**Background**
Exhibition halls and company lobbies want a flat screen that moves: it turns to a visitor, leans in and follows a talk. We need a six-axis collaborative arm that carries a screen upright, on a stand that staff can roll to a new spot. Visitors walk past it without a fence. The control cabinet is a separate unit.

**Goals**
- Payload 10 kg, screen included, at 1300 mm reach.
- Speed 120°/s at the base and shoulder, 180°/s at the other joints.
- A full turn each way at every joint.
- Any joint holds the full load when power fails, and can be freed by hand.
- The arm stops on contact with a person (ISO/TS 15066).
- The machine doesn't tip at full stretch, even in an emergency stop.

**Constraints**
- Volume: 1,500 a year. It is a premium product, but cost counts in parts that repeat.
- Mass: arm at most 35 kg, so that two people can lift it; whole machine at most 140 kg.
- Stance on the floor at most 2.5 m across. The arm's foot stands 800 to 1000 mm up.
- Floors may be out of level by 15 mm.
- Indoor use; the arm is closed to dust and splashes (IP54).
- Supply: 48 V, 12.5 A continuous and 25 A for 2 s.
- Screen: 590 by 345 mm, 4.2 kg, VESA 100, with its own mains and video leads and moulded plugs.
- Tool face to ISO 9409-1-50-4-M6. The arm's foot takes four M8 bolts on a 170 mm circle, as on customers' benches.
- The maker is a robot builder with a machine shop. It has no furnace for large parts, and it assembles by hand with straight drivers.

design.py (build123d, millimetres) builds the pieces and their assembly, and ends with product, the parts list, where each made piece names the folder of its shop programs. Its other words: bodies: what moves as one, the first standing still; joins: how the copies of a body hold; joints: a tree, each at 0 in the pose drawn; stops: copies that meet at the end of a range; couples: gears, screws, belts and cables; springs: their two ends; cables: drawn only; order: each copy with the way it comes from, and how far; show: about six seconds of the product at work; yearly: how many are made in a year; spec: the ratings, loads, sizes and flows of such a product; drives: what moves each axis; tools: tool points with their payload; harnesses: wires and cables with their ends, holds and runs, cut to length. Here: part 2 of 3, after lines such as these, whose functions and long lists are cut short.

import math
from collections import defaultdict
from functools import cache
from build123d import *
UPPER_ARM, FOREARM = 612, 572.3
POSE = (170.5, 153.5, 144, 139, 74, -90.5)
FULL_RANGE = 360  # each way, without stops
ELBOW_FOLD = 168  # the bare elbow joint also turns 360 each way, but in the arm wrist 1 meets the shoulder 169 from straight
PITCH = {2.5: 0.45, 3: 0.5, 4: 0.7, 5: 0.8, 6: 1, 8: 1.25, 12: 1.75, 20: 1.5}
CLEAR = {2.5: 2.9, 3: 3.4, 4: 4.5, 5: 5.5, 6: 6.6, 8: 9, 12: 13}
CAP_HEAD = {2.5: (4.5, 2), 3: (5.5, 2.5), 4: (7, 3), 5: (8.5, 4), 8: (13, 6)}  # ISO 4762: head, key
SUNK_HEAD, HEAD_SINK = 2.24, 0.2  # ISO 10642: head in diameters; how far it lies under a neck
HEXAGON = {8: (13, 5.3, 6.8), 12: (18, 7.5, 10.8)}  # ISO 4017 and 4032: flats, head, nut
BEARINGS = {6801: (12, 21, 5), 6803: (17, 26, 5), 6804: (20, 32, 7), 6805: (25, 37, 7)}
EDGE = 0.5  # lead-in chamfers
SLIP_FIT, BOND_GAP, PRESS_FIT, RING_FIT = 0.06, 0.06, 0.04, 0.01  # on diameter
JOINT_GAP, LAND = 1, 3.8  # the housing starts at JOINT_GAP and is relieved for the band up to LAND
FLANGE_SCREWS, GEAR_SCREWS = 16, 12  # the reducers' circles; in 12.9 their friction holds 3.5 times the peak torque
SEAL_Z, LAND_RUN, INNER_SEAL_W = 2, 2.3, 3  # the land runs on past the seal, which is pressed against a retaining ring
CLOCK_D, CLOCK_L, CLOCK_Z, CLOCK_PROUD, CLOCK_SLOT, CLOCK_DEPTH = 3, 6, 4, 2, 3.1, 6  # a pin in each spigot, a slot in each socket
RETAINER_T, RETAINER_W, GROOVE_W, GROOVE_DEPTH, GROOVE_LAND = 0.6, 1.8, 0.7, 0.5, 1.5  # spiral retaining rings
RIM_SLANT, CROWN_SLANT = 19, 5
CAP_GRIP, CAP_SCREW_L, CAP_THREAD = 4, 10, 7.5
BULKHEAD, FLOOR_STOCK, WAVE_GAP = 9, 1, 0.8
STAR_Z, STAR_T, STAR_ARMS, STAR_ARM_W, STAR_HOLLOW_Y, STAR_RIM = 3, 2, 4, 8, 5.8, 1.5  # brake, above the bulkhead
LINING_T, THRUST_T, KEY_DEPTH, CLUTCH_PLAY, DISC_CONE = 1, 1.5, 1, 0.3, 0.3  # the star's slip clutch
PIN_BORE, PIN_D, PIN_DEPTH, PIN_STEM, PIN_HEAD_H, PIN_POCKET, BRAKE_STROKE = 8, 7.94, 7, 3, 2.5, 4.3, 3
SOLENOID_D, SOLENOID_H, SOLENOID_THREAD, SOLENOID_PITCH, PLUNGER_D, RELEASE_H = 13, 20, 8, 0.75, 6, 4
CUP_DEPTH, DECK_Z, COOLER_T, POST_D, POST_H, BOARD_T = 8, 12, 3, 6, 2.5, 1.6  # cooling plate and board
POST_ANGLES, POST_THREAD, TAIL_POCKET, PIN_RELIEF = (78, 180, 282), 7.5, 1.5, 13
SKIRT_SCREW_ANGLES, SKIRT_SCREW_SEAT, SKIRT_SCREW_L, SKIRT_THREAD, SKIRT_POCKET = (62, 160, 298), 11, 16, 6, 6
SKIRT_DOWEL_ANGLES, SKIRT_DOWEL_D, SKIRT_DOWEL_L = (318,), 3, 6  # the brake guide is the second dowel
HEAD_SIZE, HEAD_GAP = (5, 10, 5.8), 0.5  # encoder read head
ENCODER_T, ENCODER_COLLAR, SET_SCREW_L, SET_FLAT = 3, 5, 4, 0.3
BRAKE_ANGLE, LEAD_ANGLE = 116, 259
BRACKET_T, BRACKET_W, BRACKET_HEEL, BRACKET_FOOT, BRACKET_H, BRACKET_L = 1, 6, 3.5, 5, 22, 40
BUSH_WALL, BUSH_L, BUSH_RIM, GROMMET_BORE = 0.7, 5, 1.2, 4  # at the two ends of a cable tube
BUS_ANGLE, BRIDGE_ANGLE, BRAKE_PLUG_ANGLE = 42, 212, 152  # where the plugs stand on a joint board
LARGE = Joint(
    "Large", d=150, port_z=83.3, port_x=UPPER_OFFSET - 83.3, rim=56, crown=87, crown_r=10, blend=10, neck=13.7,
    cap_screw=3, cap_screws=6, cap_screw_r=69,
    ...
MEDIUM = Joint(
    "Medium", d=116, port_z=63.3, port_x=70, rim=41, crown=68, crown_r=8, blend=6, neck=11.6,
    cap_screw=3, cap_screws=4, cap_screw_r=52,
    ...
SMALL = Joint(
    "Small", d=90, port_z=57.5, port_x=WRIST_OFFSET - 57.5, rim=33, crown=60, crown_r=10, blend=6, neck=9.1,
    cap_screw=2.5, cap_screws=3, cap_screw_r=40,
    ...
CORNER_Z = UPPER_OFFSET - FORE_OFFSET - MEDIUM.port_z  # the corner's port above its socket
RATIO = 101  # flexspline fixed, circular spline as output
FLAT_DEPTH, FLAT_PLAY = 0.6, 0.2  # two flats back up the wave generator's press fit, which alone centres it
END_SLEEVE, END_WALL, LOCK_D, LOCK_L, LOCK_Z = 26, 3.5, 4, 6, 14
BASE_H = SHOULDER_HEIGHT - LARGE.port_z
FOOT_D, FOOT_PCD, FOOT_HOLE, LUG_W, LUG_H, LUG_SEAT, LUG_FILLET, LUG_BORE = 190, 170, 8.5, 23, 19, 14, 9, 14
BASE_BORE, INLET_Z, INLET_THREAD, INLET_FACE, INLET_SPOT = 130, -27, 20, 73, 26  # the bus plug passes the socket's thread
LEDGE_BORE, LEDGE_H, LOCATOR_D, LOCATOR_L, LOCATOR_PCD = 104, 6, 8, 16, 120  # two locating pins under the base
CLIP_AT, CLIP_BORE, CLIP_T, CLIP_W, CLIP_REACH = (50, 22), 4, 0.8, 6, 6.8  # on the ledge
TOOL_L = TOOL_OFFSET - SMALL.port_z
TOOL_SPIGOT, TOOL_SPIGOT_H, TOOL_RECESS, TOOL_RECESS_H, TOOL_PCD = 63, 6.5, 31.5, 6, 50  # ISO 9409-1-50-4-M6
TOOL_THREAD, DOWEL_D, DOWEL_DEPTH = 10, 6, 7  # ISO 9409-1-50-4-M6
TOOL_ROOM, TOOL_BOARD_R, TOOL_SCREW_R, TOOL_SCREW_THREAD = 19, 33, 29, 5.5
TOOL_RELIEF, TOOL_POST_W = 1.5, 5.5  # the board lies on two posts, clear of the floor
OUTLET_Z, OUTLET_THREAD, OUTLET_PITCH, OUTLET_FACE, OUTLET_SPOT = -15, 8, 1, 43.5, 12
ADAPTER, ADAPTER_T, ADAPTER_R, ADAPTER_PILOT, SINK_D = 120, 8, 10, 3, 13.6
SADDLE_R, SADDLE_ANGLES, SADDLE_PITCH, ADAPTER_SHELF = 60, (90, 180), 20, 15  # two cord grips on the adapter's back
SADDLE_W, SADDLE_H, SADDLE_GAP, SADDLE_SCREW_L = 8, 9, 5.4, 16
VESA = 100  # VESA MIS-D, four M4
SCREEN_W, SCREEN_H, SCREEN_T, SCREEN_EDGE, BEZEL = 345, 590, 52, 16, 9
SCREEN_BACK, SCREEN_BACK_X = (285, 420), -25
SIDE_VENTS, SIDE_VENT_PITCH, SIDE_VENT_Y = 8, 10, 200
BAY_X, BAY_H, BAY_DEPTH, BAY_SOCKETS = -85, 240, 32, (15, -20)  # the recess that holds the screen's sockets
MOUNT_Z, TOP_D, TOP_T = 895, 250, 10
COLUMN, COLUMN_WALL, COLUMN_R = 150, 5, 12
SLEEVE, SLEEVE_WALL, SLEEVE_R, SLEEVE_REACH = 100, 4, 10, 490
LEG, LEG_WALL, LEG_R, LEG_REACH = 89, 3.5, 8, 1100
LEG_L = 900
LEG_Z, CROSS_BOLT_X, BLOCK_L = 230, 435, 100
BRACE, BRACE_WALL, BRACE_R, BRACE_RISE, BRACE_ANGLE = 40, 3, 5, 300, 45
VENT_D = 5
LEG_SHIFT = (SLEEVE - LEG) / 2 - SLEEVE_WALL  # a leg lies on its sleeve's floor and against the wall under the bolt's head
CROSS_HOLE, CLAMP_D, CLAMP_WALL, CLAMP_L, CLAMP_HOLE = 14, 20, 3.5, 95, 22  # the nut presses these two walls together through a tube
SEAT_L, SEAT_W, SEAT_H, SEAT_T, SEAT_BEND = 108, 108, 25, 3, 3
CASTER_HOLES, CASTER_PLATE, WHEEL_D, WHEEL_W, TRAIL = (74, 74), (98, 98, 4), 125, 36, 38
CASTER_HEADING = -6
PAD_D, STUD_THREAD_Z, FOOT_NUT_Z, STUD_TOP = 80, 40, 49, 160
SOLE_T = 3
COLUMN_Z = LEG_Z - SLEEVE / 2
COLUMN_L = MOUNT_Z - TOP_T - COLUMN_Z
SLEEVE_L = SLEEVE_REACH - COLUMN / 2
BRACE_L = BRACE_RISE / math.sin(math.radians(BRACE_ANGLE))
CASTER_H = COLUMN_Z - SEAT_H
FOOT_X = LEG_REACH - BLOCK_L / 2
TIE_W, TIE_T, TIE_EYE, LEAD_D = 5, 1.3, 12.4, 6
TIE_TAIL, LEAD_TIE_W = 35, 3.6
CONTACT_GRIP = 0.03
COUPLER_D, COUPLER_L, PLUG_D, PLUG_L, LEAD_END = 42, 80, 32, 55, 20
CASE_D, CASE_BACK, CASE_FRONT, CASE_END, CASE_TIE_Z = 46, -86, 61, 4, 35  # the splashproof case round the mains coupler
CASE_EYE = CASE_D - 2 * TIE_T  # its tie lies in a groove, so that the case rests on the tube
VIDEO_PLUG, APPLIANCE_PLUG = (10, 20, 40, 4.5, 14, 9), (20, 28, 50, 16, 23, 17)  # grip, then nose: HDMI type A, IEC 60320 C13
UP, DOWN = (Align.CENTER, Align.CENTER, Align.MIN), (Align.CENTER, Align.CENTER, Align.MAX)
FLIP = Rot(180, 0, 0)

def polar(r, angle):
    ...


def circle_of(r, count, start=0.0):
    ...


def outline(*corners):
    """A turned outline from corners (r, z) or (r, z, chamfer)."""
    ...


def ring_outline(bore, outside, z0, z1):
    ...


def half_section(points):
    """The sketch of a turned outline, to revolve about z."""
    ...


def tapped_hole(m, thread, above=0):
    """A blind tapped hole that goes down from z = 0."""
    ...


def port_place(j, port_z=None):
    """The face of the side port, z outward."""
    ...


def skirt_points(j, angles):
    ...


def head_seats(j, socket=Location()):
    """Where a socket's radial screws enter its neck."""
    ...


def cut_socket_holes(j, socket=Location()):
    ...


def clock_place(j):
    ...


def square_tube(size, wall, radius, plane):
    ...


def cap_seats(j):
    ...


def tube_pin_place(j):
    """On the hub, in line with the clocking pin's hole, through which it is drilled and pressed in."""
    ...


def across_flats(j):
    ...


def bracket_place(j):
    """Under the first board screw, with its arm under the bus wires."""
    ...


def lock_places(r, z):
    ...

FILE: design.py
def tool_flange_outline():
    j, step = SMALL, TOOL_SPIGOT_H - TOOL_L
    return outline((0, TOOL_RECESS_H - TOOL_L), (TOOL_RECESS / 2, TOOL_RECESS_H - TOOL_L), (TOOL_RECESS / 2, -TOOL_L, EDGE), (TOOL_SPIGOT / 2, -TOOL_L, EDGE),
                   (TOOL_SPIGOT / 2, step), (j.port_r, step, 3), (j.port_r, -j.neck), (j.neck_r, -j.neck), (j.neck_r, 0), (j.socket_d / 2, 0, EDGE),
                   (j.socket_d / 2, -TOOL_ROOM), (0, -TOOL_ROOM))


def tool_relief_sketch():
    r = SMALL.socket_d / 2 - 1
    with BuildSketch(Plane.XY.offset(-TOOL_ROOM)) as relief:
        Circle(r)
        with PolarLocations(TOOL_SCREW_R + 5, 2, 90):
            SlotCenterToCenter(10, TOOL_POST_W, mode=Mode.SUBTRACT)
        fillet([v for v in relief.vertices() if abs(math.hypot(v.X, v.Y) - r) < 0.01 and abs(v.Y) > 1], 4.5)
    return relief.sketch


@cache
def make_tool_flange():
    with BuildPart() as part:
        revolve(half_section(tool_flange_outline()), Axis.Z)
        extrude(tool_relief_sketch(), amount=-TOOL_RELIEF, mode=Mode.SUBTRACT)
        with Locations(*[Pos(x, y, -TOOL_L) * FLIP for x, y in circle_of(TOOL_PCD / 2, 4, 45)]):
            add(tapped_hole(6, TOOL_THREAD), mode=Mode.SUBTRACT)
        with Locations((TOOL_PCD / 2, 0, -TOOL_L)):
            Cylinder(DOWEL_D / 2, DOWEL_DEPTH, align=UP, mode=Mode.SUBTRACT)
            Cylinder(DOWEL_D / 2 - 0.1, DOWEL_DEPTH + 1, align=UP, mode=Mode.SUBTRACT)
        with Locations((0, 0, -TOOL_ROOM)), PolarLocations(TOOL_SCREW_R, 2, 90):
            add(tapped_hole(2.5, TOOL_SCREW_THREAD), mode=Mode.SUBTRACT)
        cut_socket_holes(SMALL)
        with Locations(Pos(OUTLET_FACE, 0, OUTLET_Z) * Rot(0, 90, 0)):
            Cylinder(OUTLET_SPOT / 2, 3, align=UP, mode=Mode.SUBTRACT)
            Cylinder(OUTLET_THREAD / 2, 8, align=DOWN, mode=Mode.SUBTRACT)
    return part.part


@cache
def make_tool_board():
    with BuildPart() as part:
        Cylinder(TOOL_BOARD_R, BOARD_T, align=UP)
        with PolarLocations(TOOL_SCREW_R, 2, 90):
            Hole(1.35)
    return part.part


def adapter_sketch():
    with BuildSketch() as plate, Locations((-ADAPTER_SHELF / 2, ADAPTER_SHELF / 2)):
        RectangleRounded(ADAPTER + ADAPTER_SHELF, ADAPTER + ADAPTER_SHELF, ADAPTER_R)
    return plate.sketch


def saddle_places():
    """On the adapter's back, z away from it and y along the leads."""
    return [Rot(0, 0, angle) * Pos(SADDLE_R, 0, 0) * FLIP for angle in SADDLE_ANGLES]


def saddle_screws(place):
    return [place * Pos(side * SADDLE_PITCH / 2, 0, 0) for side in (1, -1)]


@cache
def make_screen_adapter():
    """z = 0 lies on the tool face."""
    with BuildPart() as part:
        extrude(adapter_sketch(), amount=ADAPTER_T)
        Cylinder((TOOL_RECESS - SLIP_FIT) / 2, ADAPTER_PILOT, align=DOWN)
        chamfer(part.edges().sort_by(Axis.Z)[0], EDGE)
        with Locations((0, 0, ADAPTER_T)):
            with PolarLocations(TOOL_PCD / 2, 4, 45):
                CounterSinkHole(CLEAR[6] / 2, SINK_D / 2, counter_sink_angle=90)
            with GridLocations(VESA, VESA, 2, 2):
                Hole(CLEAR[4] / 2)
            with Locations((TOOL_PCD / 2, 0)):
                Hole(DOWEL_D / 2)
        with Locations(*[seat for place in saddle_places() for seat in saddle_screws(place)]):
            Hole(1.5)
    return part.part


# ================================================================ stand
@cache
def make_column():
    with BuildPart() as part:
        extrude(square_tube(COLUMN, COLUMN_WALL, COLUMN_R, Plane.XY), amount=COLUMN_L)
    return part.part


@cache
def make_top_plate():
    with BuildPart() as part:
        Cylinder(TOP_D / 2, TOP_T, align=UP)
        with PolarLocations(FOOT_PCD / 2, 4):
            Hole(CLEAR[8] / 2)
        with PolarLocations(LOCATOR_PCD / 2, 2, 135):
            Hole(LOCATOR_D / 2)
    return part.part


def cross_holes(x, size):
    """The bolt's hole in one wall of a tube and the clamp tube's in the other, each with its z outward."""
    return [(Pos(x, 0, 0) * Rot(turn, 0, 0) * Pos(0, 0, size / 2), d) for turn, d in ((90, CROSS_HOLE), (-90, CLAMP_HOLE))]


@cache
def make_leg_sleeve():
    with BuildPart() as part:
        extrude(square_tube(SLEEVE, SLEEVE_WALL, SLEEVE_R, Plane.YZ), amount=SLEEVE_L)
        for place, d in cross_holes(CROSS_BOLT_X - COLUMN / 2, SLEEVE):
            with Locations(place):
                Hole(d / 2, SLEEVE_WALL)
    return part.part


@cache
def make_leg():
    with BuildPart() as part:
        extrude(square_tube(LEG, LEG_WALL, LEG_R, Plane.YZ), amount=LEG_L)
        for place, d in cross_holes(CROSS_BOLT_X - LEG_REACH + LEG_L, LEG):
            with Locations(place):
                Hole(d / 2, LEG_WALL)
    return part.part


@cache
def make_clamp_tube():
    with BuildPart() as part:
        revolve(half_section(ring_outline(CLAMP_D - 2 * CLAMP_WALL, CLAMP_D, 0, CLAMP_L)), Axis.Z)
    return part.part


@cache
def make_foot_block():
    with BuildPart() as part:
        extrude(square_tube(LEG, LEG_WALL, LEG_R, Plane.YZ), amount=BLOCK_L / 2, both=True)
        Cylinder(CLEAR[12] / 2, LEG, align=DOWN, mode=Mode.SUBTRACT)
    return part.part


@cache
def make_brace():
    with BuildPart() as part:
        extrude(square_tube(BRACE, BRACE_WALL, BRACE_R, Plane.YZ), amount=BRACE_L / 2 + BRACE, both=True)
        for side in (1, -1):
            split(bisect_by=Plane(Pos(side * BRACE_L / 2, 0, 0) * Rot(0, -side * BRACE_ANGLE, 0)))
        Cylinder(VENT_D / 2, BRACE, align=DOWN, mode=Mode.SUBTRACT)
    return part.part


@cache
def make_caster_seat():
    with BuildPart() as part:
        with BuildSketch(Plane.XZ):
            with Locations((0, SEAT_H)):
                RectangleRounded(SEAT_L, 2 * SEAT_H, SEAT_BEND + SEAT_T)
                RectangleRounded(SEAT_L - 2 * SEAT_T, 2 * (SEAT_H - SEAT_T), SEAT_BEND, mode=Mode.SUBTRACT)
                Rectangle(SEAT_L, SEAT_H, align=(Align.CENTER, Align.MIN), mode=Mode.SUBTRACT)
        extrude(amount=SEAT_W / 2, both=True)
        with GridLocations(*CASTER_HOLES, 2, 2):
            Hole(CLEAR[8] / 2)
    return part.part


# ================================================================ bought units of a joint
@cache
def make_stator(j):
    r, bore, low, high = j.stator_d / 2, j.stator_bore / 2, j.rotor_z, j.rotor_z + j.stack
    with BuildPart() as part:
        revolve(half_section(outline((bore + 2, j.stator_z, 1.5), (r - 2, j.stator_z, 1.5), (r - 2, low), (r, low), (r, j.stator_top, EDGE),
                                     (bore + 2, j.stator_top, 1.5), (bore + 2, high), (bore, high), (bore, low), (bore + 2, low))), Axis.Z)
    return part.part


@cache
def make_rotor(j):
    with BuildPart() as part:
        bore, r = (j.shaft_d + 3 + BOND_GAP) / 2, j.stator_bore / 2 - 0.6
        revolve(half_section(outline((bore, j.rotor_z, EDGE), (r, j.rotor_z), (r, j.rotor_z + j.stack), (bore, j.rotor_z + j.stack))), Axis.Z)
        if r - bore > 15:
            with Locations((0, 0, j.rotor_z)), PolarLocations((r + bore) / 2 - 1, 6):
                Hole((r - bore) / 2 - 4)
    return part.part


@cache
def make_wave_generator(j):
    bore, hub = j.shaft_d - 1 - PRESS_FIT, j.shaft_d / 2 + 4
    with BuildPart() as part:
        revolve(half_section(outline((0, j.wave_z), (j.pitch_d / 2 - 0.9, j.wave_z, 0.3), (j.pitch_d / 2 - 0.9, j.cross_z, 0.3), (hub, j.cross_z), (hub, j.wave_top), (0, j.wave_top))), Axis.Z)
        with BuildSketch():
            Circle(bore / 2)
            Rectangle(bore, across_flats(j) + FLAT_PLAY, mode=Mode.INTERSECT)
        extrude(amount=j.wave_top, mode=Mode.SUBTRACT)
        Cylinder((j.shaft_d - 1) / 2, j.wave_z + INNER_SEAL_W, align=UP, mode=Mode.SUBTRACT)
        with Locations((0, 0, j.wave_top)):
            Cone(bore / 2 - 0.7, bore / 2 + 0.3, 1, align=DOWN, mode=Mode.SUBTRACT)
    return part.part


def cut_gear_screw_holes(j):
    with Locations((0, 0, j.brim_z)), PolarLocations(j.outer_pcd / 2, GEAR_SCREWS, 180 / GEAR_SCREWS):
        Hole(CLEAR[j.screw] / 2)


@cache
def make_flexspline(j):
    r, rim, brim = j.pitch_d / 2 - 0.1, j.split_d / 2 + 0.5, j.gear_d / 2
    with BuildPart() as part:
        revolve(half_section([(r - 0.7, j.wave_z), (r, j.wave_z), (r, j.brim_z), (brim, j.brim_z), (brim, j.plate_z), (rim, j.plate_z),
                              (rim, j.brim_z + 0.7), (r - 0.7, j.brim_z + 0.7)]), Axis.Z)
        cut_gear_screw_holes(j)
    return part.part


@cache
def make_circular_spline(j):
    bore, r = j.pitch_d / 2 + 0.1, j.spline_d / 2
    with BuildPart() as part:
        revolve(half_section(outline((bore, j.spline_z), (r, j.spline_z, EDGE), (r, j.cross_z), (bore, j.cross_z))), Axis.Z)
        with Locations((0, 0, j.cross_z)), PolarLocations(j.inner_pcd / 2, FLANGE_SCREWS):
            Hole(CLEAR[j.screw] / 2)
    return part.part


def roller_track(j, play):
    """The V in which the crossed rollers run, from bottom to top."""
    r, z, half = j.split_d / 2 + play, j.cross_z + j.cross_h / 2, (j.split_d - j.inner_pcd - j.screw) / 3
    return [(r, z - half), (r - half, z), (r, z + half)]


@cache
def make_cross_roller_inner(j):
    bore, r, top = j.pitch_d / 2 + 1, j.split_d / 2 - 0.05, j.brim_z - 0.7
    with BuildPart() as part:
        revolve(half_section([(bore, j.cross_z), (r, j.cross_z), *roller_track(j, -0.05), (r, top), (bore, top)]), Axis.Z)
        with Locations((0, 0, j.cross_z)), PolarLocations(j.inner_pcd / 2, FLANGE_SCREWS):
            Cylinder(j.screw / 2, j.cross_h - 2, align=UP, mode=Mode.SUBTRACT)
    return part.part


@cache
def make_cross_roller_outer(j):
    bore, r = j.split_d / 2 + 0.05, j.gear_d / 2
    with BuildPart() as part:
        revolve(half_section([(r, j.cross_z), (bore, j.cross_z), *roller_track(j, 0.05), (bore, j.brim_z), (r, j.brim_z)]), Axis.Z)
        cut_gear_screw_holes(j)
    return part.part


@cache
def make_lip_seal(j):
    lip, r, w = j.land_d / 2 - 0.25, j.gear_d / 2 + 0.1, j.seal_w
    with BuildPart() as part:
        revolve(half_section([(lip + 0.8, 0), (r, 0), (r, w), (r - 1.2, w), (r - 1.2, 1.2), (lip + 1.5, 1.2), (lip + 1, w - 0.5), (lip, w - 0.5), (lip, w - 1.2)]), Axis.Z)
    return part.part


@cache
def make_inner_seal(j):
    lip, r, w = (j.tube_d + 1) / 2 - 0.15, (j.shaft_d - 1) / 2 + 0.1, INNER_SEAL_W
    with BuildPart() as part:
        revolve(half_section([(lip + 0.6, w), (r, w), (r, 0), (r - 1, 0), (r - 1, w - 1), (lip + 1.3, w - 1), (lip + 0.9, 0.4), (lip, 0.4), (lip, 1)]), Axis.Z)
    return part.part


@cache
def make_bearing_ring(number, outer):
    bore, outside, width = BEARINGS[number]
    race = (bore + 0.32 * (outside - bore)) / 2
    r0, r1 = (outside / 2, race + 0.05) if outer else (bore / 2, race)
    with BuildPart() as part:
        track = [(r1, width / 2 - 0.7), (r1 - 0.7, width / 2), (r1, width / 2 + 0.7)]
        revolve(half_section(outline((r0, 0, 0.3), (r1, 0), *track, (r1, width), (r0, width, 0.3))), Axis.Z)
    return part.part


@cache
def make_wave_spring(j):
    with BuildPart() as part:
        revolve(half_section(ring_outline(j.bearing_d - 5, j.bearing_d - 1, 0, WAVE_GAP + 0.04)), Axis.Z)
    return part.part


@cache
def make_friction_ring(j):
    with BuildPart() as part:
        revolve(half_section(ring_outline(j.shaft_d + CLUTCH_PLAY, j.lining_d, 0, LINING_T)), Axis.Z)
    return part.part


@cache
def make_disc_spring(j):
    """As fitted, pressed down from its free height."""
    bore, r = j.disc_bore / 2, j.disc_d / 2
    with BuildPart() as part:
        revolve(half_section([(r, 0), (r, j.disc_t), (bore, j.disc_t + DISC_CONE + 2 * CONTACT_GRIP), (bore, DISC_CONE + 2 * CONTACT_GRIP)]), Axis.Z)
    return part.part


@cache
def make_retaining_ring(d, in_bore=False):
    bore = d + 2 * (GROOVE_DEPTH - RETAINER_W) if in_bore else d - 2 * GROOVE_DEPTH
    with BuildPart() as part:
        revolve(half_section(ring_outline(bore, bore + 2 * RETAINER_W, 0, RETAINER_T)), Axis.Z, 350)
    return part.part


@cache
def make_motor_encoder_ring(j):
    bore = (j.shaft_d + BOND_GAP) / 2
    with BuildPart() as part:
        revolve(half_section(outline((bore, 0, 0.4), (j.encoder_d / 2, 0), (j.encoder_d / 2, ENCODER_T), (bore, ENCODER_T))), Axis.Z)
    return part.part


def set_screw_place(j):
    return Pos(-j.tube_d / 2 - SET_SCREW_L, 0, ENCODER_T + ENCODER_COLLAR / 2) * Rot(0, -90, 0)


@cache
def make_output_encoder_ring(j):
    bore, hub, low = (j.tube_d + BOND_GAP) / 2, j.tube_d / 2 + 1.4, j.cooler_z + j.steady_w - j.output_ring_z
    collar, top = j.tube_d / 2 + SET_SCREW_L, ENCODER_T + ENCODER_COLLAR
    with BuildPart() as part:
        revolve(half_section([(bore, low), (hub, low), (hub, 0), (j.encoder_d / 2, 0), (j.encoder_d / 2, ENCODER_T), (collar, ENCODER_T), (collar, top), (bore, top)]), Axis.Z)
        with Locations(set_screw_place(j)):
            Cylinder(1.5, SET_SCREW_L + 1, align=DOWN, mode=Mode.SUBTRACT)
    return part.part


@cache
def make_read_head():
    with BuildPart() as part:
        Box(*HEAD_SIZE, align=UP)
    return part.part


@cache
def make_solenoid():
    """z = 0 lies on the cooling plate."""
    r, nose, guide, bore = SOLENOID_D / 2, SOLENOID_THREAD / 2, PIN_STEM / 2 + 0.1, PLUNGER_D / 2 + 0.05
    with BuildPart() as part:
        revolve(half_section([(guide, -COOLER_T), (nose, -COOLER_T), (nose, 0), (r, 0), (r, SOLENOID_H), (guide, SOLENOID_H), (guide, SOLENOID_H - 2.5),
                              (bore, SOLENOID_H - 2.5), (bore, 1.8), (guide, 1.8)]), Axis.Z)
    return part.part


@cache
def make_plunger():
    """Its rod pushes on the brake pin; the button at its back frees the joint by hand."""
    rod, core, tip, top = PIN_STEM / 2, PLUNGER_D / 2, -COOLER_T - BRAKE_STROKE, SOLENOID_H + RELEASE_H
    with BuildPart() as part:
        revolve(half_section(outline((0, tip), (rod, tip, 0.3), (rod, 2), (core, 2), (core, 14), (rod, 14), (rod, top - 1.5), (rod + 1, top - 1.5), (rod + 1, top, 0.3), (0, top))), Axis.Z)
    return part.part


@cache
def make_edge_bush(j):
    """z = 0 lies on the end of the cable tube."""
    r = j.tube_bore / 2 + CONTACT_GRIP
    with BuildPart() as part:
        revolve(half_section(outline((r - BUSH_WALL, -BUSH_L), (r, -BUSH_L, 0.3), (r, 0), (r + 1.5, 0), (r + 1.5, BUSH_RIM), (r - BUSH_WALL, BUSH_RIM))), Axis.Z)
        fillet(part.edges().filter_by(GeomType.CIRCLE).group_by(Axis.Z)[-1].sort_by(SortBy.RADIUS)[0], BUSH_RIM + 0.3)
        with Locations((-r, 0, 0)):
            Box(4, 0.3, 3 * BUSH_L, mode=Mode.SUBTRACT)
    return part.part


@cache
def make_grommet(j):
    """z = 0 lies on the end of the cable tube."""
    r, bore = j.tube_bore / 2 + 0.25, GROMMET_BORE / 2
    with BuildPart() as part:
        revolve(half_section(outline((bore, -BUSH_L, EDGE), (r, -BUSH_L, EDGE), (r, 0), (r + 1.5, 0), (r + 1.5, BUSH_RIM), (bore, BUSH_RIM, EDGE))), Axis.Z)
    return part.part


# ================================================================ other bought parts
@cache
def make_cap_screw(m, length):
    head, key = CAP_HEAD[m]
    with BuildPart() as part:
        revolve(half_section(outline((0, -length), (m / 2, -length, min(0.12 * m, 0.6)), (m / 2, 0), (head / 2, 0), (head / 2, m, 0.08 * m), (0, m))), Axis.Z)
        with BuildSketch(Plane.XY.offset(m)):
            RegularPolygon(key / 2, 6, major_radius=False)
        extrude(amount=-0.55 * m, mode=Mode.SUBTRACT)
    return part.part


@cache
def make_countersunk_screw(m, length):
    head = SUNK_HEAD * m / 2
    with BuildPart() as part:
        revolve(half_section(outline((0, -length), (m / 2, -length, 0.1 * m), (m / 2, m / 2 - head), (head, 0), (0, 0))), Axis.Z)
        with BuildSketch():
            RegularPolygon(m / 3, 6, major_radius=False)
        extrude(amount=-0.44 * m, mode=Mode.SUBTRACT)
    return part.part


@cache
def make_set_screw():
    with BuildPart() as part:
        revolve(half_section(outline((0, -SET_SCREW_L), (1.5, -SET_SCREW_L, 0.36), (1.5, 0), (0, 0))), Axis.Z)
        with BuildSketch():
            RegularPolygon(0.75, 6, major_radius=False)
        extrude(amount=-1.5, mode=Mode.SUBTRACT)
    return part.part


@cache
def make_bolt(m, length):
    flats, head, _ = HEXAGON[m]
    with BuildPart() as part:
        with BuildSketch():
            RegularPolygon(flats / 2, 6, major_radius=False)
        extrude(amount=head)
        Cylinder(m / 2, length, align=DOWN)
    return part.part


@cache
def make_nut(m):
    flats, _, height = HEXAGON[m]
    with BuildPart() as part:
        with BuildSketch():
            RegularPolygon(flats / 2, 6, major_radius=False)
            Circle(m / 2, mode=Mode.SUBTRACT)
        extrude(amount=height)
    return part.part


@cache
def make_lock_nut():
    with BuildPart() as part:
        add(make_nut(12))
        revolve(half_section(outline((6, HEXAGON[12][2]), (8.5, HEXAGON[12][2]), (8.5, 14.4, 1.3), (6, 14.4))), Axis.Z)
    return part.part


@cache
def make_dowel(d, length):
    with BuildPart() as part:
        Cylinder(d / 2, length, align=UP)
        chamfer(part.edges().filter_by(GeomType.CIRCLE), 0.3)
    return part.part


@cache
def make_panel_socket(thread, thread_l, collar, barrel, length):
    """A round socket that screws into a wall; z = 0 is the face under its collar."""
    with BuildPart() as part:
        Cylinder(thread / 2, thread_l, align=DOWN)
        with BuildSketch():
            RegularPolygon(collar / 2, 6)
        extrude(amount=3)
        Cylinder(barrel / 2, length, align=UP)
    return part.part


INLET = (INLET_THREAD, 9, 25, 17, 16)  # M17 socket, seven poles and earth
OUTLET = (OUTLET_THREAD, 6, 11, 8, 8)  # M8 socket, eight poles, IEC 61076-2-104


@cache
def make_screen_case():
    """z = 0 is the VESA face."""
    with BuildPart() as part:
        with BuildSketch(), Locations((SCREEN_BACK_X, 0)):
            RectangleRounded(*SCREEN_BACK, 20)
        with BuildSketch(Plane.XY.offset(SCREEN_T - SCREEN_EDGE)):
            RectangleRounded(SCREEN_W, SCREEN_H, 4)
        loft()
        extrude(part.faces().sort_by(Axis.Z)[-1], amount=SCREEN_EDGE)
        with Locations((0, 0, SCREEN_T)):
            Box(SCREEN_W - 2 * BEZEL, SCREEN_H - 2 * BEZEL, 4, align=DOWN, mode=Mode.SUBTRACT)
        with BuildSketch(Plane.YZ.offset(BAY_X)):
            Trapezoid(BAY_H + 2 * BAY_DEPTH, BAY_DEPTH, 45, align=(Align.CENTER, Align.MIN))
        extrude(amount=-SCREEN_W / 2, mode=Mode.SUBTRACT)
        for y, plug in zip(BAY_SOCKETS, (VIDEO_PLUG, APPLIANCE_PLUG)):
            with Locations(Pos(BAY_X, y, BAY_DEPTH / 2) * Rot(0, -90, 0)):
                Box(plug[3] - CONTACT_GRIP, plug[4] - CONTACT_GRIP, plug[5], align=DOWN, mode=Mode.SUBTRACT)
        with GridLocations(VESA, VESA, 2, 2):
            Cylinder(2, 10, align=UP, mode=Mode.SUBTRACT)
        with Locations((95, 0, 0)), GridLocations(0, 12, 1, 28):  # vents
            Box(26, 4, 2, align=UP, mode=Mode.SUBTRACT)
        with Locations((-SCREEN_W / 2, -SIDE_VENT_Y, 18)), GridLocations(0, SIDE_VENT_PITCH, 1, SIDE_VENTS):
            Box(9, 4, 12, align=UP, mode=Mode.SUBTRACT)
    return part.part


@cache
def make_screen_panel():
    with BuildPart() as part:
        with Locations((0, 0, SCREEN_T - 4)):
            Box(SCREEN_W - 2 * BEZEL, SCREEN_H - 2 * BEZEL, 3, align=UP)
    return part.part


@cache
def make_caster_plate():
    """The casters stand on z = 0."""
    with BuildPart() as part:
        with BuildSketch(Plane.XY.offset(CASTER_H)):
            RectangleRounded(*CASTER_PLATE[:2], 10)
            with GridLocations(*CASTER_HOLES, 2, 2):
                Circle(CLEAR[8] / 2, mode=Mode.SUBTRACT)
        extrude(amount=-CASTER_PLATE[2])
        race = CASTER_H - CASTER_PLATE[2]
        revolve(half_section([(0, race), (34, race), (34, race - 6), (8, race - 6), (8, race - 12.2), (14, race - 12.2), (14, race - 15), (0, race - 15)]), Axis.Z)
    return part.part


@cache
def make_caster_fork():
    top, axle, inside = CASTER_H - CASTER_PLATE[2] - 6.1, WHEEL_D / 2, WHEEL_W / 2 + 4
    with BuildPart() as part:
        with BuildSketch(Plane.XZ):
            Polygon((-30, top - 2), (-28, top - 16), (TRAIL - 10, axle - 5), (TRAIL + 11, axle), (TRAIL + 14, top - 12), (TRAIL + 6, top - 2), align=None)
            with Locations((TRAIL, axle)):
                Circle(12)
        extrude(amount=inside + 3, both=True)
        with Locations((0, 0, top - 6)):
            Box(200, 2 * inside, 200, align=DOWN, mode=Mode.SUBTRACT)
        with Locations((0, 0, top)):
            Cylinder(37, 6, align=DOWN)
            Hole(8.1)
        with BuildSketch(Plane.XZ):
            Polygon((TRAIL, top - 3), (TRAIL + 16, top - 19), (TRAIL + 34, top - 17), (TRAIL + 52, top - 9), (TRAIL + 80, top - 10), (TRAIL + 80, top - 6), (TRAIL + 50, top - 2), align=None)
        extrude(amount=inside - 4, both=True)
        with Locations(Pos(TRAIL, 0, axle) * Rot(90, 0, 0)):
            Cylinder(6, 2 * inside + 6)
        for cheek in (Plane.XZ.offset(inside + 3), Plane.XZ.offset(-inside - 3)):  # pressed rib, head or nut of the axle, rivet of the pedal
            out = cheek.origin.normalized()
            with BuildSketch(cheek):
                SlotCenterPoint((TRAIL - 9, axle + 42), (TRAIL - 5, axle + 22), 8)
            extrude(amount=1.5, dir=out)
            with BuildSketch(cheek), Locations((TRAIL, axle)):
                RegularPolygon(HEXAGON[8][0] / 2, 6, major_radius=False)
            extrude(amount=HEXAGON[8][1], dir=out)
            with BuildSketch(cheek), Locations((TRAIL + 7, top - 22)):
                Circle(4)
            extrude(amount=2, dir=out)
    return part.part


@cache
def make_caster_hub():
    w, r = WHEEL_W / 2, WHEEL_D / 2 - 16
    with BuildPart() as part:
        side = [(6.05, w + 3.8), (14, w + 3.8), (17, 6), (r - 8, 6), (r - 4, w), (r, w)]
        revolve(half_section(side + [(x, -z) for x, z in reversed(side)]), Axis.Z)
    return part.part


@cache
def make_caster_tyre():
    with BuildPart() as part:
        Cylinder(WHEEL_D / 2, WHEEL_W)
        fillet(part.edges().filter_by(GeomType.CIRCLE), 8)
        Hole(WHEEL_D / 2 - 16)
    return part.part


@cache
def make_foot_pad():
    with BuildPart() as part:
        revolve(half_section(outline((0, SOLE_T), (PAD_D / 2, SOLE_T, 1), (PAD_D / 2, 13, 2), (15, 28), (0, 28))), Axis.Z)
    return part.part


@cache
def make_foot_sole():
    with BuildPart() as part:
        Cylinder(PAD_D / 2 - 1, SOLE_T, align=UP)
    return part.part


@cache
def make_foot_stud():
    with BuildPart() as part:
        with Locations((0, 0, 28)):
            Cylinder(6, STUD_TOP - 28, align=UP)
        with BuildSketch(Plane.XY.offset(28)):
            RegularPolygon(7, 6, major_radius=False)
        extrude(amount=8)
    return part.part


@cache
def make_cable_clip():
    r = CLIP_BORE / 2 + CLIP_T
    with BuildPart() as part:
        with BuildSketch():
            Rectangle(CLIP_REACH, CLIP_W, align=(Align.MIN, Align.CENTER))
            with Locations((CLIP_REACH, 0)):
                Circle(CLIP_W / 2)
                Circle(1.6, mode=Mode.SUBTRACT)
        extrude(amount=2 * CLIP_T)
        with Locations(Pos(0, 0, r) * Rot(90, 0, 0)):
            Cylinder(r, CLIP_W)
            Hole(CLIP_BORE / 2)
    return part.part


def tie_eye_x(tube_d, eye=TIE_EYE):
    return tube_d / 2 + TIE_T + eye / 2


@cache
def make_cable_tie(tube_d, tail=0, eye=TIE_EYE):
    with BuildPart() as part:
        with BuildSketch():
            for grow, mode in ((TIE_T, Mode.ADD), (0, Mode.SUBTRACT)):
                Circle(tube_d / 2 - 0.04 + grow, mode=mode)
                with Locations((tie_eye_x(tube_d, eye), 0)):
                    Circle(eye / 2 + grow, mode=mode)
            with PolarLocations(tube_d / 2 + 3, 1, -25):  # the lock
                Rectangle(5, 7)
                if tail:
                    Rectangle(tail, TIE_T, align=(Align.MIN, Align.CENTER))
        extrude(amount=TIE_W / 2, both=True)
    return part.part

@cache
def make_lead_tie():
    """Drawn tight round the two leads, which lie side by side along x."""
    with BuildPart() as part:
        with BuildSketch():
            SlotCenterToCenter(LEAD_D, LEAD_D + 2 * TIE_T)
            with Locations((LEAD_D + 3, 0)):  # the lock and the stub of the tail
                Rectangle(5, 6)
                Rectangle(7, TIE_T, align=(Align.MIN, Align.CENTER))
            SlotCenterToCenter(LEAD_D, LEAD_D - 0.4, mode=Mode.SUBTRACT)
        extrude(amount=LEAD_TIE_W / 2, both=True)
    return part.part


@cache
def make_cord_grip():
    """Screwed down on its feet, it squeezes the two leads by a tenth."""
    with BuildPart() as part:
        with BuildSketch():
            SlotCenterToCenter(SADDLE_PITCH, SADDLE_W)
            with GridLocations(SADDLE_PITCH, 0, 2, 1):
                Circle(CLEAR[3] / 2, mode=Mode.SUBTRACT)
        extrude(amount=SADDLE_H)
        with BuildSketch(Plane.XZ):
            RectangleRounded(2 * LEAD_D, 2 * SADDLE_GAP, LEAD_D / 2)
        extrude(amount=SADDLE_W, both=True, mode=Mode.SUBTRACT)
    return part.part


@cache
def make_extension_socket():
    r = COUPLER_D / 2
    with BuildPart() as part:
        revolve(half_section(outline((0, 0), (r - 2, 0), (r - 2, 9), (r, 9), (r, -20, 2), (r - 5, -22), (r - 7, -50), (6, -58), (4.5, -COUPLER_L),
                                     (LEAD_D / 2, -COUPLER_L), (LEAD_D / 2, -LEAD_END), (0, -LEAD_END))), Axis.Z)
        extrude(mains_pins(CONTACT_GRIP), amount=-18, mode=Mode.SUBTRACT)
    return part.part


@cache
def make_coupler_case():
    """One of two equal halves that close round plug, socket and leads and grip the socket's collar; x points out of it."""
    r, hole, grip, bore, groove = CASE_D / 2, LEAD_D / 2, COUPLER_D / 2 - CONTACT_GRIP, COUPLER_D / 2 - 1.5, CASE_EYE / 2 + CONTACT_GRIP
    low, high = CASE_TIE_Z - TIE_W / 2 - 0.5, CASE_TIE_Z + TIE_W / 2 + 0.5
    with BuildPart() as part:
        revolve(half_section(outline((hole, CASE_BACK), (r, CASE_BACK, 3), (r, low), (groove, low), (groove, high), (r, high), (r, CASE_FRONT, 3), (hole, CASE_FRONT),
                                     (hole, CASE_FRONT - CASE_END), (bore, CASE_FRONT - CASE_END), (bore, 12), (grip, 12), (grip, -23), (bore, -23),
                                     (bore, CASE_BACK + CASE_END), (hole, CASE_BACK + CASE_END))), Axis.Z)
        split(bisect_by=Plane.YZ)
    return part.part


def mains_pins(grip=0.0):
    with BuildSketch() as pins, PolarLocations(8, 3):
        Rectangle(6.35, 1.6 - grip)
    return pins.sketch


@cache
def make_mains_plug():
    r = PLUG_D / 2
    with BuildPart() as part:
        revolve(half_section(outline((0, 0), (r, 0), (r, 16, 2), (r - 6, 32), (6, 38), (4.5, PLUG_L), (LEAD_D / 2, PLUG_L), (LEAD_D / 2, LEAD_END), (0, LEAD_END))), Axis.Z)
        extrude(mains_pins(), amount=-17)
    return part.part


@cache
def make_screen_plug(thickness, width, length, *nose):
    with BuildPart() as part:
        with BuildSketch():
            RectangleRounded(thickness, width, 3)
        extrude(amount=length - 14)
        Cylinder(4.5, length, align=UP)
        Box(*nose, align=DOWN)
    return part.part


# ================================================================ where the copies stand, what holds them, and in which order
pieces, places, bodies = {}, defaultdict(list), defaultdict(list, stand=[])
joins, axes, inner_joints, couples, stops, springs, drives, harnesses = [], [], [], [], [], [], [], []

GREY, BLUE, DARK, BRIGHT = "#54565c paint", "#8db1d4 plastic", "#34353d paint", "aluminium"
AL, S235 = "aluminium 6061-T6", "mild steel S235"


def made(name, material, finish, **words):
    pieces[name] = {"folder": name.lower().replace(" ", "_"), "material": material, "finish": finish, **words}
    return name


def bought(name, what, **words):
    pieces[name] = {"bought": what, **words}
    return name


# The arm's screws are class 12.9 (countersunk: 10.9) and take medium thread locker, but for those of the plastic caps.
def cap_screw(m, length):
    return bought(f"Screw M{m}x{length}", f"ISO4762 M{m}x{length}")


def sunk_screw(m, length):
    return bought(f"Countersunk screw M{m}x{length}", f"ISO10642 M{m}x{length}")


def thread(male, m, start, end, pitch=None):
    return {"male": male, "d": m, "pitch": pitch or PITCH[m], "from": list(start), "to": list(end)}


def copy(piece, place, body):
    """Sets a copy of the piece on a body and gives the copy's name."""
    places[piece].append(place)
    bodies[body].append(name := f"{piece}-{len(places[piece])}")
    return name


def at(frame, x=0.0, y=0.0, z=0.0):
    return [round(v, 4) for v in (frame * Pos(x, y, z)).position]


def way(frame, x=0.0, y=0.0, z=1.0):
    return [round(v, 7) for v in ((frame * Pos(x, y, z)).position - frame.position).normalized()]


def put(copies, frame, travel):
    """A step of the order: the copies come along the frame's z, from +z, or from -z if travel is negative."""
    return {"put": [copies] if isinstance(copies, str) else list(copies), "from": way(frame, z=travel), "travel": abs(travel)}


def group(name, first, *steps):
    return {"group": name, "steps": [{"put": [first]}, *steps]}


def ball_bearing(number, place, inner_body, outer_body):  # all are sealed on both sides (2RS)
    return [copy(bought(f"Bearing {number} {ring}", f"BEARING {number}"), place, body) for ring, body in (("inner", inner_body), ("outer", outer_body))]


def retaining_ring(kind, d, place, body):
    return copy(bought(f"{kind} ring {d}", f"spiral retaining ring for a {d} mm {kind.lower()}", material="spring steel", flexible=True), place, body)


def clock_pin(j, socket, spigot, body):
    """The pin that lets a spigot into its socket one way only. Gives its step of the order."""
    seat = socket * clock_place(j)
    pin = copy(bought("Dowel 3x6", f"ISO2338 {CLOCK_D}x{CLOCK_L}"), seat * Pos(0, 0, CLOCK_PROUD - CLOCK_L), body)
    joins.append([pin, spigot, "press"])
    return put(pin, seat, 10)


def joint_module(name, j, frame, socket, link, output, housing_moves):
    """One joint from its output flange to its board. The housing belongs to link, the flange to output, clocked to its socket.
    Gives its group of the order and its wired copies."""
    size, bore, rotor, catch, slip = j.name, j.shaft_d, f"{name} rotor", f"{name} brake", f"{name} star"
    z = lambda height: frame * Pos(0, 0, height)
    brake = frame * Pos(*polar(j.pin_r, BRAKE_ANGLE), j.floor_z)
    far = j.crown_z + 10

    housing = copy(made(f"{size} housing", "aluminium A356", GREY), frame, link)
    motor = f"frameless servo motor {j.stator_d} x {j.stator_h}, 48 V, {j.motor_nm} N m"
    stator = copy(bought(f"{size} stator", motor, grams=j.grams["stator"], finish="copper"), frame, link)
    magnets = copy(bought(f"{size} rotor", motor, grams=j.grams["rotor"], finish="steel"), frame, rotor)
    shaft = copy(made(f"{size} motor shaft", "alloy steel 42CrMo4", "steel"), frame, rotor)
    front = ball_bearing(j.bearing, z(j.front_z), rotor, link)  # it locates the shaft: each ring lies between a shoulder and a retaining ring
    bore_ring, front_ring = retaining_ring("Bore", j.bearing_d, z(j.front_top), link), retaining_ring("Shaft", bore, z(j.front_z - RETAINER_T), rotor)
    rear = ball_bearing(j.bearing, z(j.bulkhead_z), rotor, link)
    preload = copy(bought(f"Wave spring {j.bearing_d}", f"wave spring washer for a {j.bearing_d} mm bearing, free height 2.5", material="spring steel", grams=1, flexible=True),
                   z(j.bulkhead_z + j.bearing_w - 0.02), link)
    plate = copy(made(f"{size} bearing plate", AL, BRIGHT), frame, link)

    reducer = f"strain wave reducer SHG-{j.gear}-100-2SO, hat type with crossed roller bearing"
    gear_part = lambda title, key, body, **words: copy(bought(f"{size} {title}", reducer, grams=j.grams[key], finish="steel", **words), socket if body == output else frame, body)
    inner_circle = circle_of(j.inner_pcd / 2, FLANGE_SCREWS)
    wave, flex, spline = gear_part("wave generator", "wave", rotor), gear_part("flexspline", "flex", link), gear_part("circular spline", "spline", output)
    outer = gear_part("cross roller outer", "outer", link)
    inner = gear_part("cross roller inner", "inner", output, threads=[thread(False, j.screw, (x, y, j.cross_z), (x, y, j.brim_z - 2)) for x, y in inner_circle])
    gear_screws = [copy(cap_screw(j.screw, j.gear_screw_l), frame * Pos(x, y, j.cross_z) * FLIP, link) for x, y in circle_of(j.outer_pcd / 2, GEAR_SCREWS, 180 / GEAR_SCREWS)]
    lip_seal = lambda title, *sizes: bought(title, "shaft seal " + " x ".join(map(str, sizes)), material="rubber NBR", finish="black rubber")
    seal = copy(lip_seal(f"{size} lip seal", j.land_d, j.gear_d, j.seal_w), z(SEAL_Z), link)  # on the flange's hard anodised land
    seal_ring = retaining_ring("Bore", j.gear_d, z(j.seal_top), link)  # the seal's shoulder; it goes in once the reducer has passed
    inner_seal = copy(lip_seal(f"Inner seal {j.tube_d + 1}", j.tube_d + 1, bore - 1, INNER_SEAL_W), z(j.wave_z), rotor)  # on the hard chromed tube; it keeps the grease from brake and board
    flange = copy(made(f"{size} output flange", AL, "grey anodised aluminium"), socket, output)
    # The epoxy cures in a jig that holds the tube's journal within 0.02 of the flange's pilot, and fills the play round the pin.
    tube = copy(made(f"{size} cable tube", "stainless steel 304", "chrome"), socket, output)
    tube_pin = copy(bought("Dowel 3x6", f"ISO2338 {CLOCK_D}x{CLOCK_L}"), socket * tube_pin_place(j) * FLIP, output)
    flange_screws = [copy(cap_screw(j.screw, j.flange_screw_l), socket * Pos(x, y, j.dish_z) * FLIP, output) for x, y in inner_circle]

    # The star slips between two dry linings under nested disc springs (4, 2 and 1), which a retaining ring backs. At the joint, with
    # friction 0.35 (0.25 to 0.45): large 548 (392 to 705), elbow 274 (196 to 352), wrists 75 (53 to 96) N m,
    # more than the rated load asks (292, 147, 25) and less than the reducers bear.
    hub = copy(made(f"Brake hub {bore}", "free-cutting steel 11SMnPb30", "steel"), z(j.floor_z), rotor)
    lining = bought(f"Friction ring {bore}", f"dry clutch lining {j.lining_d} x {bore + CLUTCH_PLAY} x {LINING_T}, friction 0.35", material="phenolic laminate", finish="#4a3b2e plastic")
    friction = [copy(lining, z(j.floor_z + height), rotor) for height in (STAR_Z - LINING_T, STAR_Z + STAR_T)]
    star = copy(made(f"Brake star {bore}", "spring steel", "steel"), z(j.floor_z + STAR_Z) * Rot(0, 0, BRAKE_ANGLE + 180 / STAR_ARMS), slip)
    washer = copy(made(f"Thrust washer {bore}", "spring steel", "steel"), z(j.thrust_z), rotor)
    disc = bought(f"Disc spring {bore}", f"disc spring {j.disc_d} x {j.disc_bore} x {j.disc_t}, free height {j.disc_free}, {j.disc_n} N as fitted", material="spring steel", flexible=True)
    discs = [copy(disc, z(j.thrust_z + THRUST_T - CONTACT_GRIP + k * j.disc_t), rotor) for k in range(j.discs)]
    clutch_ring = retaining_ring("Shaft", bore, z(j.motor_ring_z - RETAINER_T), rotor)
    guide = copy(made("Brake guide", "phosphor bronze", "bronze"), brake * Rot(0, 0, BRAKE_ANGLE), link)
    spring = copy(made("Brake spring", "spring steel", "steel"), brake * Pos(0, 0, -PIN_DEPTH), link)
    pin = copy(made("Brake pin", "alloy steel 42CrMo4", "steel"), brake, catch)
    # 48 V for 50 ms give 2.4 N at the full gap against the spring's 1 N; 15 % of it then holds with 3.4 N against 1.7.
    magnet, magnet_seat = "tubular push solenoid 13 x 20, 12 V 2 W, 2.4 N at 3 mm on a 48 V pulse, with release button", brake * Pos(0, 0, DECK_Z + COOLER_T)
    solenoid = copy(bought("Brake solenoid", magnet, grams=14, finish="zinc steel", threads=[thread(True, SOLENOID_THREAD, (0, 0, 0), (0, 0, -COOLER_T), SOLENOID_PITCH)]), magnet_seat, link)
    plunger = copy(bought("Solenoid plunger", magnet, grams=3, finish="steel"), magnet_seat, catch)

    motor_ring = copy(bought(f"Motor encoder ring {j.encoder_d}", f"incremental magnetic ring {j.encoder_d} mm on a steel hub", material="steel", finish="blackened steel"), z(j.motor_ring_z), rotor)
    output_ring = copy(bought(f"Output encoder ring {j.encoder_d}", f"absolute magnetic ring {j.encoder_d} mm on a steel hub", material="steel", finish="blackened steel",
                              threads=[thread(False, 3, at(set_screw_place(j)), at(set_screw_place(j), z=-SET_SCREW_L))]), socket * Pos(0, 0, j.output_ring_z), output)
    ring_seat = socket * Pos(0, 0, j.output_ring_z) * set_screw_place(j) * Pos(0, 0, -SET_FLAT)
    ring_screw = copy(bought("Set screw", f"ISO4026 M3x{SET_SCREW_L}"), ring_seat, output)  # the ring comes off to change the board, and goes back on the tube's flat
    on_skirt = lambda piece, angles, height: [copy(piece, frame * Pos(x, y, height), link) for x, y in skirt_points(j, angles)]
    dowels = on_skirt(bought("Dowel 3x6", f"ISO2338 {SKIRT_DOWEL_D}x{SKIRT_DOWEL_L}"), SKIRT_DOWEL_ANGLES, j.floor_z - SKIRT_DOWEL_L / 2)
    cooler = copy(made(f"{size} cooling plate", AL, BRIGHT), z(j.floor_z), link)
    cooler_screws = on_skirt(cap_screw(3, SKIRT_SCREW_L), SKIRT_SCREW_ANGLES, j.floor_z + SKIRT_SCREW_SEAT)
    steady = ball_bearing(j.steady, z(j.cooler_z), output, link)  # tight on the tube and free to slide in the plate: the crossed rollers alone locate the tube
    gap_pad = bought(f"Thermal pad {j.pad[0]}", f"thermal gap pad {j.pad[0]} x {j.pad[1]} x 1.8, self-adhesive", material="rubber", finish="grey rubber")
    pads = [copy(gap_pad, z(j.cooler_z + COOLER_T) * Rot(0, 0, BRIDGE_ANGLE) * Pos(j.bridge_r, side * j.switch_v, 0), link) for side in (1, -1)]
    board = copy(made(f"{size} joint board", "FR4", "green"), z(j.board_z), link)
    head = bought("Encoder read head", "magnetic read head, 3.3 V, SPI, soldered to its board", grams=1, finish="black plastic")
    heads = [copy(head, frame * Pos(j.head_r, 0, j.board_z + BOARD_T), link), copy(head, frame * Pos(j.head_r, 0, j.board_z) * FLIP, link)]
    board_screws = on_skirt(cap_screw(3, 8), POST_ANGLES[1:], j.board_z + BOARD_T)
    bracket = copy(made("Cable bracket", "stainless steel 304", "stainless steel"), frame * bracket_place(j), link)
    bracket_screw, = on_skirt(cap_screw(3, 8), POST_ANGLES[:1], j.board_z + BOARD_T + BRACKET_T)  # on the board's earth pad
    bush = copy(bought(f"Edge bush {j.tube_bore}", f"split snap bushing for a {j.tube_bore} mm hole", material="PA6", finish="black plastic", flexible=True), z(j.tube_top), output)
    grommet = copy(bought(f"Grommet {j.tube_bore}", f"split cable grommet {j.tube_bore} x {GROMMET_BORE}", material="rubber NBR", finish="black rubber"), z(j.foot_z) * FLIP, output)

    joins.extend([[stator, housing, "glue"], [magnets, shaft, "glue"], [front[0], shaft, "press"], [rear[0], shaft, "press"], [wave, shaft, "press"],
                  [hub, shaft, "press"], [friction[0], hub, "glue"], [friction[1], washer, "glue"], [motor_ring, shaft, "glue"], [seal, housing, "press"],
                  [inner_seal, wave, "press"], [tube, flange, "glue"], [tube_pin, flange, "press"], [steady[0], tube, "press"], [front[1], plate, "press"],
                  [guide, housing, "press"], [bush, tube, "press"], [grommet, tube, "press"],
                  *([dowel, housing, "press"] for dowel in dowels), *([pad, cooler, "glue"] for pad in pads), *([reader, board, "solder"] for reader in heads)])
    on, moves = (output, link) if housing_moves else (link, output)
    reach = [180 - POSE[2] - ELBOW_FOLD, 180 - POSE[2] + ELBOW_FOLD] if name == "elbow" else [-FULL_RANGE, FULL_RANGE]
    axes.append({"name": name, "type": "hinge", "on": on, "moves": moves, "at": at(frame, z=j.cross_z + j.cross_h / 2), "axis": way(frame), "range": reach})
    inner_joints.extend([{"name": rotor, "type": "hinge", "on": link, "moves": rotor, "at": at(frame, z=j.rotor_z), "axis": way(frame)},
                         {"name": slip, "type": "hinge", "on": rotor, "moves": slip, "at": at(frame, z=j.floor_z + STAR_Z + STAR_T / 2), "axis": way(frame), "holds_by": [friction[1], star]},
                         {"name": catch, "type": "slide", "on": link, "moves": catch, "at": at(brake), "axis": way(frame), "range": [0, BRAKE_STROKE]}])
    couples.append({"follows": rotor, "drive": name, "ratio": -RATIO if housing_moves else RATIO, "between": [wave, spline], "unit": True})
    stops.extend([{"joint": catch, "at": 0, "between": [pin, housing]}, {"joint": catch, "at": BRAKE_STROKE, "between": [pin, solenoid]}])
    springs.append({"copy": spring, "from": [link, at(brake, z=-PIN_DEPTH)], "to": [catch, at(brake)]})
    drives.extend([{"joint": name, "by": [stator, magnets], "rated": j.rated, "peak": j.peak, "speed": j.speed, "brake": True},
                   {"joint": catch, "by": [solenoid, plunger], "rated": 2, "peak": 2.4, "speed": 150}])

    wound_in = lambda ring: {"put": [ring], "in_place": "opened"}
    steps = group(
        f"{name} joint", housing, put([guide, *dowels], frame, far), put(stator, frame, -far), put(preload, frame, -far),
        group(f"{name} plate", plate, put(front, frame, 20), wound_in(bore_ring)),
        group(f"{name} shaft", shaft, put(magnets, frame, far), put(rear, frame, far)), put(f"@{name} shaft", frame, -far),
        put(f"@{name} plate", frame, -far), wound_in(front_ring), put([flex, outer, inner, spline, wave], frame, -far), put(gear_screws, frame, -far),
        wound_in(seal_ring), put(seal, frame, -20), put(inner_seal, frame, -20),
        group(f"{name} hub", hub, put(friction[0], frame, 10)), put(f"@{name} hub", frame, far), put(star, frame, far),
        group(f"{name} washer", washer, put(friction[1], frame, -10)), put(f"@{name} washer", frame, far),
        *(put(disc, frame, far) for disc in discs), wound_in(clutch_ring), put(motor_ring, frame, far),
        group(f"{name} output", flange, put(tube, frame, 20), put(tube_pin, socket * tube_pin_place(j), 8), clock_pin(j, socket, flange, output)),
        put(f"@{name} output", frame, -far), put(flange_screws, frame, -60),
        group(f"{name} pin", pin, put(spring, frame, -20)), put(f"@{name} pin", frame, far),
        group(f"{name} cooler", cooler, put(pads, frame, 20), put([solenoid, plunger], frame, 20)),
        put(f"@{name} cooler", frame, far), put(cooler_screws, frame, far), put(steady, frame, far),
        group(f"{name} board", board, put(heads[0], frame, 20), put(heads[1], frame, -20)), put(f"@{name} board", frame, far), put(board_screws, frame, far),
        put(output_ring, frame, far), put(ring_screw, ring_seat, 8), put(bracket, frame, far), put(bracket_screw, frame, far))
    return steps, {"name": name, "size": j, "frame": frame, "housing": housing, "board": board, "stator": stator, "solenoid": solenoid, "bracket": bracket, "grommet": grommet,
                   "last": bracket_screw, "guards": [put(bush, frame, 6), put(grommet, frame, -12)]}


# A coupling holds by friction (0.2) under its radial screws, tightened to 6.5, 4 and 2.2 kN (M5, M4, M3). Less what closes the play, each grips
# 1080, 640 and 350 N; the hardest brake stop (710, 352, 96 N m) puts 765, 520 and 270 N on the worst one.
def coupling(j, socket, owner, body, turning=True):
    """The radial screws of a socket, and the band and ring that cover them. Gives the steps of the order."""
    steps = [put(copy(sunk_screw(j.radial, j.radial_l), seat * Pos(0, 0, -HEAD_SINK), body), seat, j.radial_l + 8) for seat in head_seats(j, socket)]
    band = copy(made(f"{j.name} slide band", "acetal (POM)", "#d9dade plastic", flexible=True), socket * Pos(0, 0, 0.2 - j.neck), body)
    ring = copy(made(f"{j.name} cover ring", "rubber NBR", "black rubber"), socket * Pos(0, 0, LAND - 0.4 - j.ring_w if turning else 0.2 - j.neck), body)
    joins.extend([[band, owner, "clamp"], [ring, band, "press"]])
    # The split band is sprung on and the ring keeps it shut; the ring has no split, but is stretched over the housing into its groove
    return [*steps, {"put": [band], "in_place": "opened"}, {"put": [ring], "in_place": "opened"}]


def cover(j, rim, housing, body):
    """Gasket, cap and screws on a housing; rim is the middle of its rim. Gives the steps of the order."""
    gasket = copy(made(f"{j.name} cap gasket", "foam", "black rubber"), rim * Rot(0, -RIM_SLANT, 0), body)
    cap = copy(made(f"{j.name} cap", "PC-ABS", BLUE), rim, body)
    screws = [copy(cap_screw(j.cap_screw, CAP_SCREW_L), rim * Pos(*seat), body) for seat in cap_seats(j)]
    return [put(gasket, rim, 50), put(cap, rim, 60), put(screws, rim, 70)]


def arm_tube(name, first, last, port, far_port, body):
    """A tube with both ends bonded and pinned, between the faces of two ports. Gives its group of the order."""
    tube = copy(made(name, "aluminium 6063-T6", BRIGHT), port * Pos(0, 0, first.length), body)
    steps = []
    for e, place in ((first, port), (last, far_port)):
        end = copy(made(e.name, AL, BRIGHT), place, body)
        joins.append([end, tube, "glue"])  # epoxy
        steps += [put(end, place, -40), clock_pin(e.joint, place, end, body)]
        for seat in lock_places(e.tube_d / 2 - LOCK_L - 0.1, e.length + LOCK_Z):
            pin = copy(bought("Locking pin", f"ISO2338 {LOCK_D}x{LOCK_L}"), place * seat, body)
            joins.append([pin, end, "press"])
            steps.append(put(pin, place * seat, 15))
    return group(name.lower(), tube, *steps)


def stand():
    """The welded frame with its legs, casters and feet. Gives the steps of the order."""
    steel = lambda name, place: copy(made(name, S235, DARK), place, "stand")
    column, top = steel("Column", Pos(0, 0, COLUMN_Z)), steel("Top plate", Pos(0, 0, MOUNT_Z - TOP_T))
    joins.append([top, column, "weld"])  # MIG fillets, left off beside the base's nuts; the weld nuts are projection welded
    welding, fitting = [{"put": [column]}, put(top, Location(), 30)], []
    leg_z = LEG_Z - LEG_SHIFT
    raised = (leg_z - LEG / 2 - LEG_WALL - STUD_TOP) / PITCH[12] * 360  # a foot screwed right up; it also screws down and lifts the stand
    locked = (leg_z - 1.5 * LEG - FOOT_NUT_Z - HEXAGON[12][2]) / PITCH[12] * 360  # its nut run up against the block
    for k in range(1, 5):
        side = Rot(0, 0, 90 * (k - 1))
        heads = Location() if k in (1, 4) else FLIP  # the side on which the bolt's head lies
        outward, across, leg_line = side * Rot(0, 90, 0), side * heads * Rot(90, 0, 0), side * Pos(*at(heads, y=-LEG_SHIFT))
        sleeve = steel("Leg sleeve", side * Pos(COLUMN / 2, 0, LEG_Z) * heads)
        slope = side * Pos((COLUMN + BRACE_RISE) / 2, 0, LEG_Z + (SLEEVE + BRACE_RISE) / 2) * Rot(0, BRACE_ANGLE, 0)
        brace, seat = steel("Brace", slope), steel("Caster seat", side * Pos(CROSS_BOLT_X, 0, CASTER_H))
        leg, block = steel("Leg", leg_line * Pos(LEG_REACH - LEG_L, 0, leg_z) * heads), steel("Foot block", leg_line * Pos(FOOT_X, 0, leg_z - LEG))
        weld_nut = copy(bought("Weld nut", "hexagon weld nut M12, DIN 929", material=S235, finish=DARK, threads=[thread(False, 12, (0, 0, 0), (0, 0, HEXAGON[12][2]))]),
                        leg_line * Pos(FOOT_X, 0, leg_z - 1.5 * LEG + LEG_WALL), "stand")
        joins.extend([a, b, "weld"] for a, b in ((sleeve, column), (brace, column), (brace, sleeve), (seat, sleeve), (block, leg), (weld_nut, block)))
        welding += [put(sleeve, outward, 30), put(brace, slope, 60), put(seat, side, -30)]

        bolt_line = Pos(*at(side, CROSS_BOLT_X, 0, LEG_Z - LEG_SHIFT / 2)) * across
        bolt = copy(bought("Cross bolt", "ISO4017 M12x120"), bolt_line * Pos(0, 0, SLEEVE / 2), "stand")
        walls = bolt_line * Pos(0, 0, SLEEVE / 2 - SLEEVE_WALL - LEG_WALL) * FLIP
        clamp = copy(made("Clamp tube", S235, "zinc steel"), walls, "stand")
        nut = copy(bought("Lock nut", "ISO7040 M12"), walls * Pos(0, 0, CLAMP_L), "stand")  # 50 N m: 20 kN between leg and sleeve
        fitting += [group(f"leg {k}", block, {"put": [weld_nut], "path": [[0, 0, 5], at(side, BLOCK_L, 0, 0)]}, put(leg, side, 30)),
                    put(f"@leg {k}", outward, 320), put(bolt, across, 130), put(clamp, across, -120), put(nut, across, -30)]

        unit, swivel, wheel = "swivel caster 125 mm with brake, 200 kg", f"caster {k}", f"wheel {k}"
        king = side * Pos(CROSS_BOLT_X, 0, 0)
        trail = Pos(*at(king)) * Rot(0, 0, CASTER_HEADING)
        axle = trail * Pos(TRAIL, 0, WHEEL_D / 2) * Rot(90, 0, 0)
        caster = [copy(bought("Caster plate", unit, grams=350, finish="zinc steel"), king, "stand"), copy(bought("Caster fork", unit, grams=500, finish="zinc steel"), trail, swivel),
                  copy(bought("Caster hub", unit, grams=160, finish="#1b1d33 plastic"), axle, wheel), copy(bought("Caster tyre", unit, grams=240, finish="#1f3a5c rubber"), axle, wheel)]
        corners = [king * spot for spot in GridLocations(*CASTER_HOLES, 2, 2).locations]
        nuts = [copy(bought("Nut M8", "ISO4032 M8"), corner * Pos(0, 0, CASTER_H + SEAT_T) * Rot(0, 0, 90), "stand") for corner in corners]
        bolts = [copy(bought("Caster bolt", "ISO4017 M8x16"), corner * Pos(0, 0, CASTER_H - CASTER_PLATE[2]) * FLIP, "stand") for corner in corners]
        fitting += [put(caster, side, -30), *({"put": [bolt], "path": [[0, 0, -17], [0, math.copysign(80, (corner.position - king.position).Y), 0]]} for corner, bolt in zip(corners, bolts)),
                    *({"put": [nut], "path": [[0, 0, 10], at(side, 0, 40 if n % 2 else -40, 0)]} for n, nut in enumerate(nuts))]

        unit, foot, lock, spot = "levelling foot 80 mm with NBR sole, M12 x 120", f"foot {k}", f"foot lock {k}", leg_line * Pos(FOOT_X, 0, 0)
        pad = copy(bought("Foot pad", unit, grams=95, finish="black plastic"), spot, foot)
        sole = copy(bought("Foot sole", unit, grams=18, material="rubber NBR", finish="black rubber"), spot, foot)
        stud = copy(bought("Foot stud", unit, grams=150, finish="zinc steel", threads=[thread(True, 12, (0, 0, STUD_THREAD_Z), (0, 0, STUD_TOP))]), spot, foot)
        jam_nut = copy(bought("Nut M12", "ISO4032 M12"), spot * Pos(0, 0, FOOT_NUT_Z), lock)
        fitting += [{"group": foot, "steps": [{"put": [pad, sole, stud]}, put(jam_nut, side, STUD_TOP)]}, put(f"@{foot}", side, -80)]
        inner_joints.extend([{"name": swivel, "type": "hinge", "on": "stand", "moves": swivel, "at": at(king, z=CASTER_H - 13), "axis": [0, 0, 1]},
                             {"name": wheel, "type": "hinge", "on": swivel, "moves": wheel, "at": at(axle), "axis": way(axle)},
                             {"name": foot, "type": "screw", "on": "stand", "moves": foot, "at": at(spot, z=leg_z - 1.4 * LEG), "axis": [0, 0, 1], "pitch": PITCH[12], "range": [0, raised]},
                             {"name": lock, "type": "screw", "on": foot, "moves": lock, "at": at(spot, z=FOOT_NUT_Z), "axis": [0, 0, 1], "pitch": PITCH[12], "range": [0, locked]}])
        stops.extend([{"joint": foot, "at": raised, "between": [stud, block]}, {"joint": lock, "at": locked, "between": [jam_nut, block]}])
    return welding + fitting


# The frame of each joint, from the base out.
BASE = Pos(0, 0, MOUNT_Z + BASE_H) * Rot(0, 0, 45)
J1 = Pos(0, 0, MOUNT_Z + BASE_H) * Rot(0, 0, POSE[0])
J2 = J1 * port_place(LARGE) * Rot(0, 0, POSE[1])
J3 = J2 * Pos(UPPER_ARM, 0, LARGE.port_z - MEDIUM.port_z) * Rot(0, 0, 180)
CORNER = J3 * Rot(0, 0, POSE[2]) * FLIP
J4 = CORNER * Pos(FOREARM, 0, CORNER_Z - SMALL.port_z) * Rot(0, 0, 180)
J5 = J4 * Rot(0, 0, POSE[3]) * port_place(SMALL).inverse()
J6 = J5 * Rot(0, 0, POSE[4]) * port_place(SMALL).inverse()
FLANGE = J6 * Rot(0, 0, POSE[5])
TOOL = FLANGE * FLIP * Pos(0, 0, TOOL_L)
SCREEN = TOOL * Pos(0, 0, ADAPTER_T)
UPPER_PORT, FORE_PORT = J2 * port_place(LARGE), CORNER * port_place(MEDIUM, CORNER_Z)
